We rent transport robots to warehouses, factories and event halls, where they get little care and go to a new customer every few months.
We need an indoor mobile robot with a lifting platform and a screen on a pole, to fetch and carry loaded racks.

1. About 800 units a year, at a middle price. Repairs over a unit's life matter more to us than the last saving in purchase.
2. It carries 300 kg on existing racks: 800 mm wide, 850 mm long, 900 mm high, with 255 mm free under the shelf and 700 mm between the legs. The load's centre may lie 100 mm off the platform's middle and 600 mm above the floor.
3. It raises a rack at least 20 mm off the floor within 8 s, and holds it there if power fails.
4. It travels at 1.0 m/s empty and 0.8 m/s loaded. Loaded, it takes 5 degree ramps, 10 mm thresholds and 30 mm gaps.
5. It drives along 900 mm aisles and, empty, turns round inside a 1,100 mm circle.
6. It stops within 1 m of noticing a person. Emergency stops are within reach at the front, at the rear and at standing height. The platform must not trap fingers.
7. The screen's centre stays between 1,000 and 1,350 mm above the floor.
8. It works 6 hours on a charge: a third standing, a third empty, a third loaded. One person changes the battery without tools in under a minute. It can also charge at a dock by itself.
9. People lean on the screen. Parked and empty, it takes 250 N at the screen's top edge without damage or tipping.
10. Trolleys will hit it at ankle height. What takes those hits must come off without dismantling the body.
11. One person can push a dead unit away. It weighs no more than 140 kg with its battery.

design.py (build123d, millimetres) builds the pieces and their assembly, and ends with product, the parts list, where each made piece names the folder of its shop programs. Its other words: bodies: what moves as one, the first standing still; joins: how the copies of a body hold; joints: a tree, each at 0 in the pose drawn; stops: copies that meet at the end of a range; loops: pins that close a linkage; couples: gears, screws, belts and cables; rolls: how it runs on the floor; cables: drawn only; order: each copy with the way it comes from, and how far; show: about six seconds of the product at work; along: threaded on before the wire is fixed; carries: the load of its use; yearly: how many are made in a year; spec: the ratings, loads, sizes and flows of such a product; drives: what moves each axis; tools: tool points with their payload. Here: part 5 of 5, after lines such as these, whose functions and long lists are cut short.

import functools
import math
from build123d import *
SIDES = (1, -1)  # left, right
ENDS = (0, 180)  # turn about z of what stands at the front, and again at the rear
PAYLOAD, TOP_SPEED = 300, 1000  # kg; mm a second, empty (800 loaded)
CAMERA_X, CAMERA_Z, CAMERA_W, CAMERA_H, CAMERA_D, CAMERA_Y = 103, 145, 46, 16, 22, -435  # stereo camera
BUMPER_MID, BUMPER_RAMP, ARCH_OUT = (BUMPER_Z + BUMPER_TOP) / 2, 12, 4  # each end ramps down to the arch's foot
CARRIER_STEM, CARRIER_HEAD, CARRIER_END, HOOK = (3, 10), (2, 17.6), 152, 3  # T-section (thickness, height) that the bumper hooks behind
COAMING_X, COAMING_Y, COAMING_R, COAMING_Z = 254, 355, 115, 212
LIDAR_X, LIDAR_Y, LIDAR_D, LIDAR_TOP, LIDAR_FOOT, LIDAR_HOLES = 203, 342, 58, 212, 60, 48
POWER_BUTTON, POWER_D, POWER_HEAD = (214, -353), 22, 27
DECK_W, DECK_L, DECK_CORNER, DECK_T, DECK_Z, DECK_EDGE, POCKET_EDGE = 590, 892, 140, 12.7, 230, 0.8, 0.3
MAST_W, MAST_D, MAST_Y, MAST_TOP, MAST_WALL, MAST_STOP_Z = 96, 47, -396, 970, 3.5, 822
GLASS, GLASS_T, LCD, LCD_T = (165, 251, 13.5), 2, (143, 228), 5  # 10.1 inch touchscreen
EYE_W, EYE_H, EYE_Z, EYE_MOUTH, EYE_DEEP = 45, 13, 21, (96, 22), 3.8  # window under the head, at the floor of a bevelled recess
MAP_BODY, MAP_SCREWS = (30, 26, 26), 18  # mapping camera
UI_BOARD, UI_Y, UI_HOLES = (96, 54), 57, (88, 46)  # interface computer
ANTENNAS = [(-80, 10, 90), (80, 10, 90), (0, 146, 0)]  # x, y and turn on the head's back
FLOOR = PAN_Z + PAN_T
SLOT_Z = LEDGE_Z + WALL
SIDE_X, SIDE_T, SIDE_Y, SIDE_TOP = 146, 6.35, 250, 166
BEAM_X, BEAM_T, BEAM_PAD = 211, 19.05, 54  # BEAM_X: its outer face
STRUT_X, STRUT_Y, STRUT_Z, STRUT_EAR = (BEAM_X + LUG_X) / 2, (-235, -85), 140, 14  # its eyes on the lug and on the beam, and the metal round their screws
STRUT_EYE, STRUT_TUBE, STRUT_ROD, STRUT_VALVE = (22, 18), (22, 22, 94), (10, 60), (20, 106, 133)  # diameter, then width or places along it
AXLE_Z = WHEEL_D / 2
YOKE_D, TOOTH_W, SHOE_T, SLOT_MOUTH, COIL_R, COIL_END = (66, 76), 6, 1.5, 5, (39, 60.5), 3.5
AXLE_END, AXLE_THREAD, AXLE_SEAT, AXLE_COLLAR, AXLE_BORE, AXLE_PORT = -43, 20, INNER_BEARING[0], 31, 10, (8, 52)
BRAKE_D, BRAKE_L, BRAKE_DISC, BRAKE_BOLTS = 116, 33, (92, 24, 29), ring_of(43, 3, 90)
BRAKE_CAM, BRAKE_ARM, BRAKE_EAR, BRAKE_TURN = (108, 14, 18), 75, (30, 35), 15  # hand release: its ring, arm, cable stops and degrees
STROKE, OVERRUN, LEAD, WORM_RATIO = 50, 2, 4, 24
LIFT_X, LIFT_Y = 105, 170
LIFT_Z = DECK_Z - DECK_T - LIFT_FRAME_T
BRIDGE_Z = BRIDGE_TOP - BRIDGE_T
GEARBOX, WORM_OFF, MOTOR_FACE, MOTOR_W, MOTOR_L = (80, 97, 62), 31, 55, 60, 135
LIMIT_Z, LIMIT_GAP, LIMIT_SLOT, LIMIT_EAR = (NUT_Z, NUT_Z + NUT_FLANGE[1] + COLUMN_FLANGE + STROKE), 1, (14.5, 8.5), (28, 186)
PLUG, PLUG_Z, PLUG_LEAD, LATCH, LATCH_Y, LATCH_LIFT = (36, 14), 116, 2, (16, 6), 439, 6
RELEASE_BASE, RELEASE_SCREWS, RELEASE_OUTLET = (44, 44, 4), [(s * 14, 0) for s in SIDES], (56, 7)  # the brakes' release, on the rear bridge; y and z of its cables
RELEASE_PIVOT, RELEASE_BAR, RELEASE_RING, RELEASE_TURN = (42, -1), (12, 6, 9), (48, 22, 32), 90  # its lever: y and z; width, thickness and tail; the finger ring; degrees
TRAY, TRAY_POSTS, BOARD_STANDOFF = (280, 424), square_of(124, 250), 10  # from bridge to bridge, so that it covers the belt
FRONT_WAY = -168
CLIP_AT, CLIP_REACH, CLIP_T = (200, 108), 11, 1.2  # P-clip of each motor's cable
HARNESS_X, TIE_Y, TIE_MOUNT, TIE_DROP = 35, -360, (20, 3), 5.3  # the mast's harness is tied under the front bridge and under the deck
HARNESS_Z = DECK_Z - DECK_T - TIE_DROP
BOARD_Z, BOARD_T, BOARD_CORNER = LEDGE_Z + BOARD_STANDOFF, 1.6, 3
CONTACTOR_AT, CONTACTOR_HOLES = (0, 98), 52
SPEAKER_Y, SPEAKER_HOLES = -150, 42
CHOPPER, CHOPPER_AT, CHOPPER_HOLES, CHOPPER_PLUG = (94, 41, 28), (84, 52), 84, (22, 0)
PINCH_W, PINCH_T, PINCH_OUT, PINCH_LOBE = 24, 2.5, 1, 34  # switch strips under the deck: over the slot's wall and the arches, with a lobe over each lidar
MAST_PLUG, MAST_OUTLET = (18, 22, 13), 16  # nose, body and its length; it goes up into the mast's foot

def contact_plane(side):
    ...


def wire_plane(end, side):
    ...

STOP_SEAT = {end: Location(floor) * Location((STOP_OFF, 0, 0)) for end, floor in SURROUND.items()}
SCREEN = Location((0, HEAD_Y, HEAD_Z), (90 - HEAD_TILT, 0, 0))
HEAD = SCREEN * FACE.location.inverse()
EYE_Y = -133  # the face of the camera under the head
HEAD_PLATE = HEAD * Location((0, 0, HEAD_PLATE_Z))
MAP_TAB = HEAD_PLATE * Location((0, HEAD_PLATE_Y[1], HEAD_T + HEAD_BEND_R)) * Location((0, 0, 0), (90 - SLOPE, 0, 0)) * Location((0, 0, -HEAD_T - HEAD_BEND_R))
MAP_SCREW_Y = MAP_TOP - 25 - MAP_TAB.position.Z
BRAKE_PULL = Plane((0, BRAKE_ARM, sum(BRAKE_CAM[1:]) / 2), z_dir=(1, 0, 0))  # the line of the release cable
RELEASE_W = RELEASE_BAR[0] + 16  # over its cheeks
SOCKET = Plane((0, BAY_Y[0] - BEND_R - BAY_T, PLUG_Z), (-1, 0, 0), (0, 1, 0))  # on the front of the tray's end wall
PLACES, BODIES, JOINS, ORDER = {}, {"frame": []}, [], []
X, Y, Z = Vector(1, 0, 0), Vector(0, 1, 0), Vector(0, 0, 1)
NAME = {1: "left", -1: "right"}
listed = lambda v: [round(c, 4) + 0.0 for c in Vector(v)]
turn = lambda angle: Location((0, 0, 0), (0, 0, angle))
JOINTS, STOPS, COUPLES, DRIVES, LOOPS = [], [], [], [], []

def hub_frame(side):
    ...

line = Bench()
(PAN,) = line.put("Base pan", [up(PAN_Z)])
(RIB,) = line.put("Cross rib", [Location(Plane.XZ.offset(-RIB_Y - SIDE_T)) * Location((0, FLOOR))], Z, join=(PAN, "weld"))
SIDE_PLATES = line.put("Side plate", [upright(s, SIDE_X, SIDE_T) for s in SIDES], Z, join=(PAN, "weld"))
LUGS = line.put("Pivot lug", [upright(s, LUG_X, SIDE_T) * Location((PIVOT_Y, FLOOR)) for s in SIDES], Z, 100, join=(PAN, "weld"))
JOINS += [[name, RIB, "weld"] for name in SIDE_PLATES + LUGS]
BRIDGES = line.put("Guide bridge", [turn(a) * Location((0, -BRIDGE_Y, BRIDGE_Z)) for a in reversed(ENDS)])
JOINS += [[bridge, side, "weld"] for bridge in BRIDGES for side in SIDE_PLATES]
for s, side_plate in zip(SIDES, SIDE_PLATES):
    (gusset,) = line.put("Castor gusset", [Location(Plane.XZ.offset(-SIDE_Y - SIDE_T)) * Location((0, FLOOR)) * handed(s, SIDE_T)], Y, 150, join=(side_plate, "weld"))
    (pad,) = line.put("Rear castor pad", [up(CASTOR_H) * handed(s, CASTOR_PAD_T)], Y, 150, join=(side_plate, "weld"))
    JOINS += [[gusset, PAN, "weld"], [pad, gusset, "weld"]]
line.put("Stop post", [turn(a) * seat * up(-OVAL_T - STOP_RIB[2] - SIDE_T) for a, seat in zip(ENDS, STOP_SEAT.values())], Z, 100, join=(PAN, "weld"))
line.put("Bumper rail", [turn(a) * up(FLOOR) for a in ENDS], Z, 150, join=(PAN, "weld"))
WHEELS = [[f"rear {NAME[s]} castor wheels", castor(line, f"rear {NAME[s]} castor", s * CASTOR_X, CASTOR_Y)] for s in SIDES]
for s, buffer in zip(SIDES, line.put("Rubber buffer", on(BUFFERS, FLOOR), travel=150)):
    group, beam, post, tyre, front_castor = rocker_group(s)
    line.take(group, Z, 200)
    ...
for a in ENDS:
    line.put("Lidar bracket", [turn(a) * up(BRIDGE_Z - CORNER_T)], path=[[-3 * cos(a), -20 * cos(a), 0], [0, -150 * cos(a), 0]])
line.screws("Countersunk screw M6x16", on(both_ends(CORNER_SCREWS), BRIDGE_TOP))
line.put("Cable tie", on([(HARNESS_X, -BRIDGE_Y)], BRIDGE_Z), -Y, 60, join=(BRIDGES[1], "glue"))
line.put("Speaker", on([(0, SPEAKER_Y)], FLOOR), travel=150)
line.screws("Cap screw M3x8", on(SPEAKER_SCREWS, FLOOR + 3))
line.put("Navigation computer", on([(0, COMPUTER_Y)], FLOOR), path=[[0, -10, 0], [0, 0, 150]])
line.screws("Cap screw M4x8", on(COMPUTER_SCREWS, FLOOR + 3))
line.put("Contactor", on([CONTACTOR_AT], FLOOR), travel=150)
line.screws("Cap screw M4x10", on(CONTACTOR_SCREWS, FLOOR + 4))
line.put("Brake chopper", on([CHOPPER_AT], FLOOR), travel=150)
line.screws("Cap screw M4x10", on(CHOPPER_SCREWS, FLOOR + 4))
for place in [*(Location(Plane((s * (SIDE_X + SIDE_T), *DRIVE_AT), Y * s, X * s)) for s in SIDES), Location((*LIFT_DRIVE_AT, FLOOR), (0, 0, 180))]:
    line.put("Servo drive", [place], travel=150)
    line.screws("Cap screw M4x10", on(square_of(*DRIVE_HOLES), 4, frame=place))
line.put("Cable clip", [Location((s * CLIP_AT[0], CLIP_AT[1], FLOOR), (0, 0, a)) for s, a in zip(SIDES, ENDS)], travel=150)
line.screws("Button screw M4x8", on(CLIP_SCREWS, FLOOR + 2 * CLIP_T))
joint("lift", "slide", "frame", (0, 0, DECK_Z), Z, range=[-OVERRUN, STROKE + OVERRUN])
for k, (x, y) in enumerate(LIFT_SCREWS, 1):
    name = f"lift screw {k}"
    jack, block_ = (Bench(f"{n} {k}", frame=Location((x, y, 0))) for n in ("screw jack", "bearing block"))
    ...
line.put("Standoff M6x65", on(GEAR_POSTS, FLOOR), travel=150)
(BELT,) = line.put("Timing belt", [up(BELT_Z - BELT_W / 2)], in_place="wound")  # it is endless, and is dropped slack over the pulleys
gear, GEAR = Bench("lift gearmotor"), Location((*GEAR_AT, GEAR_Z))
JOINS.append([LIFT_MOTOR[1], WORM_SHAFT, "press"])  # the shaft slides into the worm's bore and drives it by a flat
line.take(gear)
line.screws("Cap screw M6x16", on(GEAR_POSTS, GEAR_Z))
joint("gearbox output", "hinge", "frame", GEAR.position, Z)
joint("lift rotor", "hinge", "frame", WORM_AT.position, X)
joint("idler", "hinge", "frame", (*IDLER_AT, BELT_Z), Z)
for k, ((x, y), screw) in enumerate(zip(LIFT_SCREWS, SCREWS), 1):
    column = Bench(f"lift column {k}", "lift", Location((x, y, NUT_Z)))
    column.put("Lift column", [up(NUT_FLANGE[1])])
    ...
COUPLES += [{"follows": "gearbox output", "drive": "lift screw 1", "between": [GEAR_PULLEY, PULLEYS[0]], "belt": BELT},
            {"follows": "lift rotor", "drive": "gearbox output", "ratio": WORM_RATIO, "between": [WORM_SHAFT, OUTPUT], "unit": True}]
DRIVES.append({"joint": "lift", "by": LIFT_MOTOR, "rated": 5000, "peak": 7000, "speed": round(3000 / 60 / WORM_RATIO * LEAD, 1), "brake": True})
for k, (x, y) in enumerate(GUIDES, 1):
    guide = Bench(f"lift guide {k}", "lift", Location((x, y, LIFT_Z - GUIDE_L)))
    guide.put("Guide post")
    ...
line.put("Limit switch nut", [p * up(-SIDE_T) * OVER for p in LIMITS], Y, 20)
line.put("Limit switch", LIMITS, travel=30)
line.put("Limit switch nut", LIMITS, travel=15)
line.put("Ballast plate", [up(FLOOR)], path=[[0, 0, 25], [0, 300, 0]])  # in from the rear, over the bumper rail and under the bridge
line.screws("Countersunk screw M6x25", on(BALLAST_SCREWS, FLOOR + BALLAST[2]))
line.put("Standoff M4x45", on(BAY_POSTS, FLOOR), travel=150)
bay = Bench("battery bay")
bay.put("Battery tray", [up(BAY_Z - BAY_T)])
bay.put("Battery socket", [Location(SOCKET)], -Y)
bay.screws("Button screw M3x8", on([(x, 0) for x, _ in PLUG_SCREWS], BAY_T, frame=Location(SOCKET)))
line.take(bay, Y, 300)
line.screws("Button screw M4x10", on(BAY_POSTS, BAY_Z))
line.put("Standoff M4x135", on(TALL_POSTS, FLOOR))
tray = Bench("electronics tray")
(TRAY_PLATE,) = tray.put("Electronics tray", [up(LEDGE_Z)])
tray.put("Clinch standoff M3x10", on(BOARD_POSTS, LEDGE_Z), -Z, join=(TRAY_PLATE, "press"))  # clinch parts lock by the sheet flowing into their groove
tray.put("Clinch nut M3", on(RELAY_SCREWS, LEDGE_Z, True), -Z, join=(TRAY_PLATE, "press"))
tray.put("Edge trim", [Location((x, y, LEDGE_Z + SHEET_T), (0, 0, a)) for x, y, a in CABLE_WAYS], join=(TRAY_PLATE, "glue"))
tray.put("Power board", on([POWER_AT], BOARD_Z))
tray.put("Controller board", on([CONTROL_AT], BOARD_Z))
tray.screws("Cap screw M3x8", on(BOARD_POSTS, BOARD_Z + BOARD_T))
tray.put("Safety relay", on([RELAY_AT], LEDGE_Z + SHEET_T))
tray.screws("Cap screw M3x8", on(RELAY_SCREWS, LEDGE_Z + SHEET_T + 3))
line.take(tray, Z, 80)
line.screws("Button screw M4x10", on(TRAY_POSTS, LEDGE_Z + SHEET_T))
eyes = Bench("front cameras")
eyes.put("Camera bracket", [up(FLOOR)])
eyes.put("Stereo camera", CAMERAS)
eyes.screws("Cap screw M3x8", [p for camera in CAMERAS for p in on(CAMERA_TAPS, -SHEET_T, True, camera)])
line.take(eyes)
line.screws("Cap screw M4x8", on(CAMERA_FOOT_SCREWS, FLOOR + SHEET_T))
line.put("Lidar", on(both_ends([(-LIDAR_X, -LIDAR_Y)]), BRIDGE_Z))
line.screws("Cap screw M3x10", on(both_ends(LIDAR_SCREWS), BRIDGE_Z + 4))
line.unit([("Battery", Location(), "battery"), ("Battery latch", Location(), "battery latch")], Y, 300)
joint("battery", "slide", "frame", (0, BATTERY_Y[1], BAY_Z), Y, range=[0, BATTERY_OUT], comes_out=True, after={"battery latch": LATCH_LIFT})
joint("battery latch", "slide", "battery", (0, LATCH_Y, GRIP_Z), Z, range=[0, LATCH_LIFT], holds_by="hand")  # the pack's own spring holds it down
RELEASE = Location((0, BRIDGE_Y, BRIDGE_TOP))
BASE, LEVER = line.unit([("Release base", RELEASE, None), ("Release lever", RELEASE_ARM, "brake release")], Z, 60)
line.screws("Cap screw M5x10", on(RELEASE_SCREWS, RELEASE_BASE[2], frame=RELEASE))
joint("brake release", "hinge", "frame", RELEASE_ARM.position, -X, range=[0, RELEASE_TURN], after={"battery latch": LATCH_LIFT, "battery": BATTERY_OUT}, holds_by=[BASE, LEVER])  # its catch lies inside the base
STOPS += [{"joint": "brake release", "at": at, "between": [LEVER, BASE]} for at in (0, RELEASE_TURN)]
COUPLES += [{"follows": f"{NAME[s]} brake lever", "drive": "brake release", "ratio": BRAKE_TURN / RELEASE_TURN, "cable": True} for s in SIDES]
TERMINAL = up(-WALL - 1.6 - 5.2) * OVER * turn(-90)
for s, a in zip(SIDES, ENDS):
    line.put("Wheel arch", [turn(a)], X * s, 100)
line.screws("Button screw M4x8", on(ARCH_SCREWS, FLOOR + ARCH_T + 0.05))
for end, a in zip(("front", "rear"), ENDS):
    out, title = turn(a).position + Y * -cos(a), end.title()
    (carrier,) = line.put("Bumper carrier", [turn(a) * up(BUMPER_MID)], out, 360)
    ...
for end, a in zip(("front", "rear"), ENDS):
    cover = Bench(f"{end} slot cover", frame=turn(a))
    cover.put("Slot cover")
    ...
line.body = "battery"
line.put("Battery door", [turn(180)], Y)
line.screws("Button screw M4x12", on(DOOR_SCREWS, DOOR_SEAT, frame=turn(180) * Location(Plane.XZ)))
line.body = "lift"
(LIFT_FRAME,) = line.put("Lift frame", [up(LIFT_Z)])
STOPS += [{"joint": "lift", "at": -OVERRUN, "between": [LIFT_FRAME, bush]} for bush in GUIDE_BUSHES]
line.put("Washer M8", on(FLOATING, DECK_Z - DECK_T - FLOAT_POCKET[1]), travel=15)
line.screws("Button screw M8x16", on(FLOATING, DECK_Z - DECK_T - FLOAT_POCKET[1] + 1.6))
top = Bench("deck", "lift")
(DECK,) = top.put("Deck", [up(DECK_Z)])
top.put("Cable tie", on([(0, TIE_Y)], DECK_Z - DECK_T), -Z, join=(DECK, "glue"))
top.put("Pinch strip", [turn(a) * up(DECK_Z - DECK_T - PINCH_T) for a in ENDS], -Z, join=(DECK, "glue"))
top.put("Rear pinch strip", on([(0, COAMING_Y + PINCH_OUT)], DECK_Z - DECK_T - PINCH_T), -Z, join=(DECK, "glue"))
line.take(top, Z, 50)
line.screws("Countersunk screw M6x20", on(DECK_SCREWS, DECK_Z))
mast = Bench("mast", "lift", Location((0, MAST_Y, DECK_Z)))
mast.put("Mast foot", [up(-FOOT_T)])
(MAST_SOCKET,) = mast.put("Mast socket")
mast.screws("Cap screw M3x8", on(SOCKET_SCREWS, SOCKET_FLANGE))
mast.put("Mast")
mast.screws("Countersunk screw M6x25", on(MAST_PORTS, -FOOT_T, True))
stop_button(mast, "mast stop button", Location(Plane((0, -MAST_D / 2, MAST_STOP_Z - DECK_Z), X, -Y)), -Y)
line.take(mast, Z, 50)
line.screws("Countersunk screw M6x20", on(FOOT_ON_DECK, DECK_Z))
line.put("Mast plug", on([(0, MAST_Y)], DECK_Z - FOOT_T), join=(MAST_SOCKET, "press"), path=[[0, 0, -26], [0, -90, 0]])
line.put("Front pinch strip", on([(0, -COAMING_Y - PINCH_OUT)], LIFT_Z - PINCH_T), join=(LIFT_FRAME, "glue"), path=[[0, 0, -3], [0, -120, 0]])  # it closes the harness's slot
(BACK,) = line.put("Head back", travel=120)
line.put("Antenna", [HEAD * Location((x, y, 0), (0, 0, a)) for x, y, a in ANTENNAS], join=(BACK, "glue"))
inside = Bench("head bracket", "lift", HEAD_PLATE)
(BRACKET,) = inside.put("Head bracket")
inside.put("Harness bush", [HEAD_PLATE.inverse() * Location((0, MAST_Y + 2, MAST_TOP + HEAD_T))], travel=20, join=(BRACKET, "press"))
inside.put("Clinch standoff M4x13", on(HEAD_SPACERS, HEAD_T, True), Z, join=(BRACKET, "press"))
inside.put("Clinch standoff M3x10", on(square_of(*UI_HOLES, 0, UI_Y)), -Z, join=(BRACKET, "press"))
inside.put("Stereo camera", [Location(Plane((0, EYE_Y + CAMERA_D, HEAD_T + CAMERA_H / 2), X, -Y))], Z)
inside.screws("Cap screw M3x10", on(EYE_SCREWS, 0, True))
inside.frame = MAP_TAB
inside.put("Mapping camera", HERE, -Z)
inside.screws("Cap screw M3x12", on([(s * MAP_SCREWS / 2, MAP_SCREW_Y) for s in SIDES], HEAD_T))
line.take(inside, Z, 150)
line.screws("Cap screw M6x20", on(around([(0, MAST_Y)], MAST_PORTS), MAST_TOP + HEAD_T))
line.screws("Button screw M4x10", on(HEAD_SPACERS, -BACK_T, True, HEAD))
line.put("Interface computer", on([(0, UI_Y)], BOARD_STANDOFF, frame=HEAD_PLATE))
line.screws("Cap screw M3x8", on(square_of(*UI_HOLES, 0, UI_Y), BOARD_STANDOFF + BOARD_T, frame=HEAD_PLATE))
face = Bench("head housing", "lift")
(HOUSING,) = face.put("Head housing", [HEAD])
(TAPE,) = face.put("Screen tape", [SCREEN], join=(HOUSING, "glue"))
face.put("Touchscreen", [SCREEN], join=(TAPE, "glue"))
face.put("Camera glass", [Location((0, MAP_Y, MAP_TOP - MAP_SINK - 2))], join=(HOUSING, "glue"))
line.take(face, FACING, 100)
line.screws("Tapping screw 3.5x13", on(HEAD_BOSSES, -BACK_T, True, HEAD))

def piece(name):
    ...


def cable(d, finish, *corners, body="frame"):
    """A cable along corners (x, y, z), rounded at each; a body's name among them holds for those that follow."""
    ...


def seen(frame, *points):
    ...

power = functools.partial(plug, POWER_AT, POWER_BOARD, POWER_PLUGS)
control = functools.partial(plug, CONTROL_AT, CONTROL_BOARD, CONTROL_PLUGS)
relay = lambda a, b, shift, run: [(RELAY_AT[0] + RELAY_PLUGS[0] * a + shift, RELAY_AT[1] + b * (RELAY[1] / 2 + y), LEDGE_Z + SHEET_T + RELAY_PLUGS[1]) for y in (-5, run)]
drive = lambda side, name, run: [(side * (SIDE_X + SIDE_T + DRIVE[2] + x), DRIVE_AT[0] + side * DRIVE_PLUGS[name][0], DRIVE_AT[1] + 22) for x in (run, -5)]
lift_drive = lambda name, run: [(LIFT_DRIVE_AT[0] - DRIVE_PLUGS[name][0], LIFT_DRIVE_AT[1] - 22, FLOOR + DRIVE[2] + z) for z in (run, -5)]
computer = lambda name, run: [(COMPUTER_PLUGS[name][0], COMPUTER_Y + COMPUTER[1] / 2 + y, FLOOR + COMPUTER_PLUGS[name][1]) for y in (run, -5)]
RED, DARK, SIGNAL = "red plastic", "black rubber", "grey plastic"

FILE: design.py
# Rails
#   48 V: battery (40 A fuse) > socket > power board > contactor > a fuse each > the three drives, which limit their supply to 2 x 17 A and 7 A
#   Before the contactor closes, the controller precharges that bus for 4 s through a fuse, a relay and 480 ohm; with both open the bus is dead.
#   The chopper on that bus holds it under 58 V when the pack takes no charge: 690 W, against the 138 J of a loaded stop.
#   24 V, 1.4 of 3 A (2.8 A while the brakes open): power board > controller board > the drives' logic, lights, limit switches and safety relay > contactor coil, brakes and struts
#   24 V, 1.9 of 3 A: power board > navigation computer > lidars; its USB ports give the front cameras 5 V
#   12 V, 1.3 of 3 A: power board > mast plug > interface computer > touchscreen; its USB ports give the head's cameras 5 V
#   54.6 V 5 A: charging contacts > power board (10 A fuse) > battery; a diode keeps the contacts dead until the dock feeds them
#   The three converters lie ahead of the contactor. Either push button starts them; the controller holds them on, and lets go with a tenth of the charge left.
#   Those currents are the most. Standing, the robot draws 63 W; each brake and its strut are held open with 6 W; travel adds 49 W empty and 91 W loaded.
#   A third of the time each, that is 110 W and 6.9 hours from 756 Wh; loaded without a halt it is 4.9 hours.
# Drivers and inputs
#   each hub motor, its Hall sensors and encoder: its side's servo drive, by one cable through the axle; its brake and its strut's valve: that drive's brake output
#   lift motor, encoder and brake: the drive on the pan; limit switches, push buttons and LED strips: controller board
#   drives: one branched harness from the controller board, with CAN and 24 V for their logic; the battery reports on the same CAN
#   navigation computer: serial line from the controller board, Ethernet to the interface computer; speaker: navigation computer
# Safety relay. It has a cable of its own to each drive, and all its outputs have two channels; no button or processor can open a brake past it.
#   in: three stop buttons, both lidars' fields, the controller's watchdog pulse, each bumper strip (8.2 kilohm), and the four pinch strips in one chain
#   (left, rear, right, front) with one 8.2 kilohm at its end, so that a broken link trips too
#   RUN, to the wheel drives, falls on any input: the motors brake at 1 m/s2 (loaded and downhill at 0.5) on a monitored ramp, then torque goes off and the brakes close (safe stop 1).
#   LIFT, the lift drive's torque, falls only on a stop button or the watchdog.
#   DOWN, its safe direction, falls on a pinch strip: it can no longer lower, and the controller at once runs the deck to the top, whatever the fields and bumpers say.
#   POWER, the contactor's coil and the 24 V of all brakes and struts, falls 2 s after a stop button or the watchdog.
# Stops, with 0.15 s for scan, relay and drive, from 1 m/s empty and 0.8 m/s loaded. The protective field reaches 1 m at those speeds.
#   by the motors: 0.65 m empty and 0.44 m loaded; down a 5 degree ramp 0.77 and 0.76 m, with up to 26 N m a wheel and a grip of 0.4
#   by the brakes alone (24 N m sliding, grip 0.4), if the supply fails: 0.42 and 0.35 m; down that ramp 0.81 and 0.92 m
#   The slot's wall hides a wedge at the left front and the right rear from the lidars, so the robot turns on the spot at 0.5 rad/s, and the bumpers guard there.
CABLES = [
    *(cable(5, colour, (x, SOCKET.origin.Y - 8, PLUG_Z), (x - 22, 128, PLUG_Z), *power("battery", 18, x)[::-1]) for x, colour in ((3.6, RED), (-3.6, DARK))),
    *(cable(5, RED, *power("contactor", 18, x), (4 + x, 128, 125), (0, CONTACTOR_AT[1] + y, 120 - y), (0, CONTACTOR_AT[1] + y, FLOOR + 58)) for x, y in ((3.6, 9), (-3.6, -9))),
    cable(5, DARK, *power("lift drive", 34), (109, 66, 110), (100, 0, 94), *lift_drive("supply", 28)),
    cable(6, DARK, *power("chopper", 33), (108, 36, 150), (108, 36, 120), *((CHOPPER_AT[0] + CHOPPER_PLUG[0], CHOPPER_AT[1], FLOOR + CHOPPER[2] + z) for z in (25, -5))),
    cable(5, DARK, (23, WORM_OFF + MOTOR_W / 2 + 9, 128), (23, 92, 128), (60, 92, 88), (70, 0, 86), *lift_drive("motor", 22)),
    cable(4, DARK, *power("computer", 18), (-92, -4, 190), (-92, -105, 190), (-25, -135, 190), (-25, FRONT_WAY, 190), (-25, FRONT_WAY, 100), (-36, -180, 46), *computer("supply", 50)),
    cable(3, DARK, *power("controller", 20), *control("supply", 20)[::-1]),
    cable(3, SIGNAL, *control("computer", 18), (-96, -115, 182), (-35, -142, 184), (-35, FRONT_WAY, 184), (-35, FRONT_WAY, 60), *computer("controller", 55)),
    cable(3, SIGNAL, *control("relay", 16), (20, -12, 180), *relay(-1, 1, 0, 14)[::-1]),
    cable(3, SIGNAL, *control("CAN", 34), (104, -5, 188), (104, 22, 188), (104, 22, 140), (100, -20, 120), *lift_drive("CAN", 50)),
    cable(3, RED, *relay(1, 1, 8, 14), (109, 0, 193), (109, 28, 193), (109, 28, 140), (104, -32, 132), *lift_drive("safety", 62)),
    cable(2, SIGNAL, (0, SOCKET.origin.Y - 8, PLUG_Z), (0, 165, PLUG_Z), (100, 90, 130), (101, 50, 140), (101, 50, 194), (101, -8, 194), *control("CAN", 32, -7)[::-1]),
    cable(3, DARK, *relay(1, 1, 0, 16), (90, 30, 197), (108, 100, 195), (108, 100, 70), (20, CONTACTOR_AT[1], 60)),
    cable(2, DARK, (0, SPEAKER_Y, FLOOR + 20), (0, SPEAKER_Y, 62), (0, -200, 58), *computer("speaker", 40)),
]
PULL_X, PULL_Z = BEAM_X + BRAKE_PULL.origin.Z, AXLE_Z + BRAKE_ARM  # of the Bowden cables at the brakes
for s in SIDES:
    hub, rocker, name = hub_frame(s), f"{NAME[s]} rocker", NAME[s]
    bowden = [*seen(RELEASE, (s * 165, *RELEASE_OUTLET)), (s * PULL_X, 205, 176), rocker, (s * PULL_X, 90, PULL_Z)]  # sheath and wire
    anchor, sheave = seen(RELEASE, *((s * 2, RELEASE_OUTLET[0], z) for z in (RELEASE_PIVOT[1] + RELEASE_BAR[1] / 2, RELEASE_OUTLET[1])))
    CABLES += [
        cable(6, DARK, *power(f"{name} drive", 140), (s * 215, drive(s, "supply", 0)[0][1], 165), *drive(s, "supply", 31)),
        cable(3, SIGNAL, *control("CAN", 28, 4 * s), (s * 200, -11, 192), (s * 200, drive(s, "CAN", 0)[0][1], 192), *drive(s, "CAN", 16)),
        cable(3, RED, *relay(1, 1, 4 * s - 3, 12), (s * 130, -19, 198), (s * 194, -19, 198), (s * 194, drive(s, "safety", 0)[0][1], 198), *drive(s, "safety", 14)),
        cable(6, DARK, *seen(hub, (0, 0, 36)), (s * 134, 0, AXLE_Z), (s * 166, 58, 68), "frame", *((s * CLIP_AT[0], CLIP_AT[1] + y, FLOOR + 3 + CLIP_T) for y in (-33, 50)), (s * 228, 165, 80), *drive(s, "motor", 40), body=rocker),
        *(cable(1.8, RED, *seen(hub, (-2, y, 36), (-2, y, AXLE_PORT[1] - 1), (YOKE_D[0] / 2, y, AXLE_PORT[1] - 1)), body=rocker) for y in (-2, 0, 2)),
        cable(1.5, SIGNAL, *seen(hub, (-3.5, 0, 36), (-3.5, 0, 54), (26, 0, 54), (26, 0, 78.5), (24, -16, 78.5), (12, -26, 76.5)), body=rocker),
        cable(3, DARK, (s * 221, BRAKE_D / 2, AXLE_Z), (s * 221, 85, AXLE_Z), "frame", (s * 235, 120, 60), (s * 238, 150, 90), *drive(s, "brake", 48), body=rocker),
        cable(2.5, DARK, *((s * STRUT_X, STRUT_Y[0] + sum(STRUT_VALVE[1:]) / 2, STRUT_Z + STRUT_VALVE[0] / 2 + z) for z in (0, 25)), "frame", (s * 208, -60, 190), (s * 208, 60, 190),
              (s * 238, drive(s, "brake", 0)[0][1], 150), *drive(s, "brake", 48), body=f"{name} strut rod"),
        cable(4, DARK, *seen(RELEASE, (s * (RELEASE_W / 2 - 5), *RELEASE_OUTLET)), *bowden, (s * PULL_X, BRAKE_EAR[0], PULL_Z)),
        cable(1.5, "steel", anchor, "frame", sheave, *bowden, f"{name} brake lever", (s * PULL_X, 4, PULL_Z), body="brake release"),
        cable(3.5, RED if s > 0 else DARK, *seen(turn(180) * Location(contact_plane(-s)) * TERMINAL, (21.5, 0, 2), (42, 0, 2)), (s * 148, 395, 142), (s * 137, 360, 140), (s * 137, 146, 135),
              (32 + 2.5 * s, 133, 135), (32 + 2.5 * s, 127, 158), *power("charger", 17, 2.5 * s)[::-1]),
        cable(3.5, SIGNAL, (s * CAMERA_X, CAMERA_Y + CAMERA_D - 5, CAMERA_Z), (s * CAMERA_X, -370, CAMERA_Z), (s * 72, -245, 110), (s * 62, -230, 60), *computer(f"{name} camera", 31)),
    ]
CABLES += [cable(2.5, SIGNAL, (SIDE_X + SIDE_T + 8, -LIFT_Y, z), (174, -LIFT_Y, z), (174, -135, 182), *control("limits", 30, 4 * k - 2)[::-1]) for k, z in enumerate(LIMIT_Z)]
for end, a in zip(("front", "rear"), ENDS):
    frame, front = turn(a), end == "front"
    home = lambda x, z: [] if front else [(x, -140, z)]  # from the rear, a cable runs forward beside the tray
    at_relay = lambda shift, run: relay(1 if front else -1, -1, shift, run)[::-1]
    from_lidar = lambda y: seen(frame, (math.sqrt(LIDAR_D ** 2 / 4 - y ** 2) - LIDAR_X, y - LIDAR_Y, 164), (-125, y - LIDAR_Y, 164))
    CABLES += [
        cable(3, RED, *seen(frame * STOP_SEAT[end], (0, 0, -26), (0, 0, -37)), *seen(frame, *([] if front else [(190, -396, 125)]), (236, -340, 125), (232, -285, 155), (215, -260, 190), (170, -190, 190)),
              *home(-170, 198), *at_relay(8, 30)),
        cable(2, DARK, *seen(frame, (299, -CARRIER_END, BUMPER_MID), (299, -139, BUMPER_MID), (275, -130, 42), (250, -127, 50), (249, -150, 80), (249, -150, 120), (236, -150, 188)), *home(-180, 200), *at_relay(3, 26)),
        cable(2.5, SIGNAL, *seen(frame, (*POWER_BUTTON, SLOT_Z - 13), (*POWER_BUTTON, 146), (195, -300, 150), (175, -285, 186), (170, -135, 186)), *home(-175, 186), *control("buttons", 34 if front else 27, 3 if front else -3)[::-1]),
        cable(3.5, SIGNAL, *from_lidar(3), *([(-60, -294, 150), (-50, -235, 100)] if front else [(108, 300, 160), (134, 275, 188), (160, 240, 180), (160, -128, 180), (70, -136, 188), (44, FRONT_WAY, 188), (44, FRONT_WAY, 60)]),
              *computer(f"{end} lidar", 41)),
        cable(2, RED, *from_lidar(-3), *seen(frame, (-72, -300, 180), (-72, -215, 192)), *([(-20, -150, 196)] if front else [(68, 140, 194), (136, 120, 194), (136, -130, 194)]), *at_relay(-2, 36)),
    ]
    for s in SIDES:
        hole = Location(wire_plane(end, s))
        CABLES.append(cable(2, DARK, *seen(frame * hole, (0, 0, 0.2), (0, 0, -18)), *seen(frame, (s * 150, -385, 148), *([(s * 100, -330, 152), (s * 65, -280, 184)] if front else [(s * 130, -300, 158), (s * 140, -280, 184)])),
                            *home(-s * 150, 184), *control("lights", 40 if front else 27, 2 * s)[::-1]))


def to_the_deck(d, finish, x, below, *above):
    """It hangs in a loop between its two ties, and runs forward in the lift frame's slot."""
    tied = [(x + HARNESS_X, y, BRIDGE_Z - TIE_DROP) for y in (FRONT_WAY, -290)]
    return cable(d, finish, *below, *tied, (x + HARNESS_X, -295, 90), (x + 15, -345, 90), (x, -345, 160), "lift", *above)


def mast_cables(d, finish, x, below, above):
    """One lead ends in the plug under the deck; the other rises in the mast from the socket."""
    return [to_the_deck(d, finish, x, below, (x, -310, HARNESS_Z), (x, MAST_Y + MAST_OUTLET, HARNESS_Z)), cable(d, finish, (x, MAST_Y + 3, DECK_Z + 18), *above, body="lift")]


BOARD_IN_HEAD = lambda x, y, z=0: seen(HEAD_PLATE, (x, UI_Y + y, BOARD_STANDOFF + BOARD_T + 3 + z))[0]
UP_THE_MAST = lambda x: [(x, MAST_Y + 3, 500), (x, MAST_Y + 10, 780), (x, MAST_Y + 10, 860), (x, MAST_Y + 3, 940), (x, MAST_Y + 3, 1042), BOARD_IN_HEAD(20 + x, -25)]
STRIP_Y, STRIP_Z = COAMING_Y + PINCH_OUT - PINCH_W / 2, DECK_Z - DECK_T - PINCH_T / 2  # the pinch strips' inner edge
CABLES += [
    *mast_cables(4, DARK, -5.5, [*power("head", 22), (26, -8, 190), (29.5, FRONT_WAY, 190)], UP_THE_MAST(-5)),
    *mast_cables(4, SIGNAL, -1.3, [*computer("head", 40)[::-1], (33.7, FRONT_WAY, 56)], UP_THE_MAST(0)),
    *mast_cables(3, RED, 2.7, [*relay(-1, -1, -7, 25), (37.7, FRONT_WAY, 195)], [(5, MAST_Y + 3, 700), (0, MAST_Y + 16, 790), (0, MAST_Y + 16, MAST_STOP_Z), (0, MAST_Y - MAST_D / 2 + 26, MAST_STOP_Z)]),
    to_the_deck(2, DARK, 6, [*relay(-1, -1, -11, 20), (41, FRONT_WAY, 190)], (12, -325, 203), (92, -331, 203), (112, -336, STRIP_Z), (116, -STRIP_Y, STRIP_Z)),
    *(cable(2, DARK, *((s * x, y, STRIP_Z) for x, y in ((92, STRIP_Y), (92, 335), (68, 335), (68, STRIP_Y))), body="lift") for s in SIDES),  # from strip to strip
    cable(2, DARK, (-116, -STRIP_Y, STRIP_Z), (-112, -336, STRIP_Z), (-92, -331, 204), (-68, -331, 204), (-68, -STRIP_Y, LIFT_Z - PINCH_T / 2), body="lift"),
    cable(3, SIGNAL, *seen(HEAD, (0, EYE_Y + CAMERA_D, EYE_Z), (0, -90, EYE_Z), (42, -60, 26), (42, 5, 26)), BOARD_IN_HEAD(30, -25), body="lift"),
    cable(2.5, SIGNAL, *seen(MAP_TAB, (MAP_BODY[0] / 2, MAP_SCREW_Y, -13), (32, MAP_SCREW_Y, -13)), BOARD_IN_HEAD(32, 50, 4), BOARD_IN_HEAD(26, 22), body="lift"),
    cable(1, DARK, *seen(SCREEN, (12, 100, -GLASS_T - LCD_T), (12, 100, -14)), BOARD_IN_HEAD(12, 22), body="lift"),
    *(cable(1.2, DARK, *seen(HEAD, (x, y, 1), (x, y, 28), (x / 2, y + 12, 34)), BOARD_IN_HEAD(x / 2, -22, -2), body="lift") for x, y, _ in ANTENNAS[:2]),
    cable(1.2, DARK, *seen(HEAD, (-24, ANTENNAS[2][1], 1), (-24, ANTENNAS[2][1], 8), (-30, 115, 32), (-30, 92, 34)), BOARD_IN_HEAD(-30, 23, -2), body="lift"),
]

product = {
    "name": "Indoor transport robot, 300 kg, with lifting deck and screen mast",
    "yearly": 800,
    "pieces": {name: piece(name) for name in PLACES},
    "bodies": BODIES, "joins": JOINS, "joints": JOINTS, "stops": STOPS, "couples": COUPLES, "drives": DRIVES, "loops": LOOPS,
    "rolls": {"along": [0, -1, 0], "wheels": WHEELS},
    "tools": [{"on": DECK, "at": [0, 0, DECK_Z], "payload_kg": PAYLOAD}],
    "carries": [{"on": [DECK], "newtons": round(PAYLOAD * 9.81)}],
    "cables": CABLES,
    "order": ORDER,
    "show": [{"move": {"roll": 500}, "seconds": 1.5}, {"move": {"lift": STROKE}, "seconds": 1.5}, {"light": True, "seconds": 0.5},
             {"move": {"roll": 0}, "seconds": 1.5}, {"move": {"lift": 0}, "seconds": 1.5}],
    "spec": {"size": [925, 620, 1182], "grams": 130000, "volts": 48, "watts": 120, "run_hours": 6,
             "loads": [{"on": HOUSING, "newtons": 250, "way": listed(Y), "at": listed((SCREEN * Location((0, GLASS[1] / 2, 0))).position)}]},  # the robot is pushed by its head
}
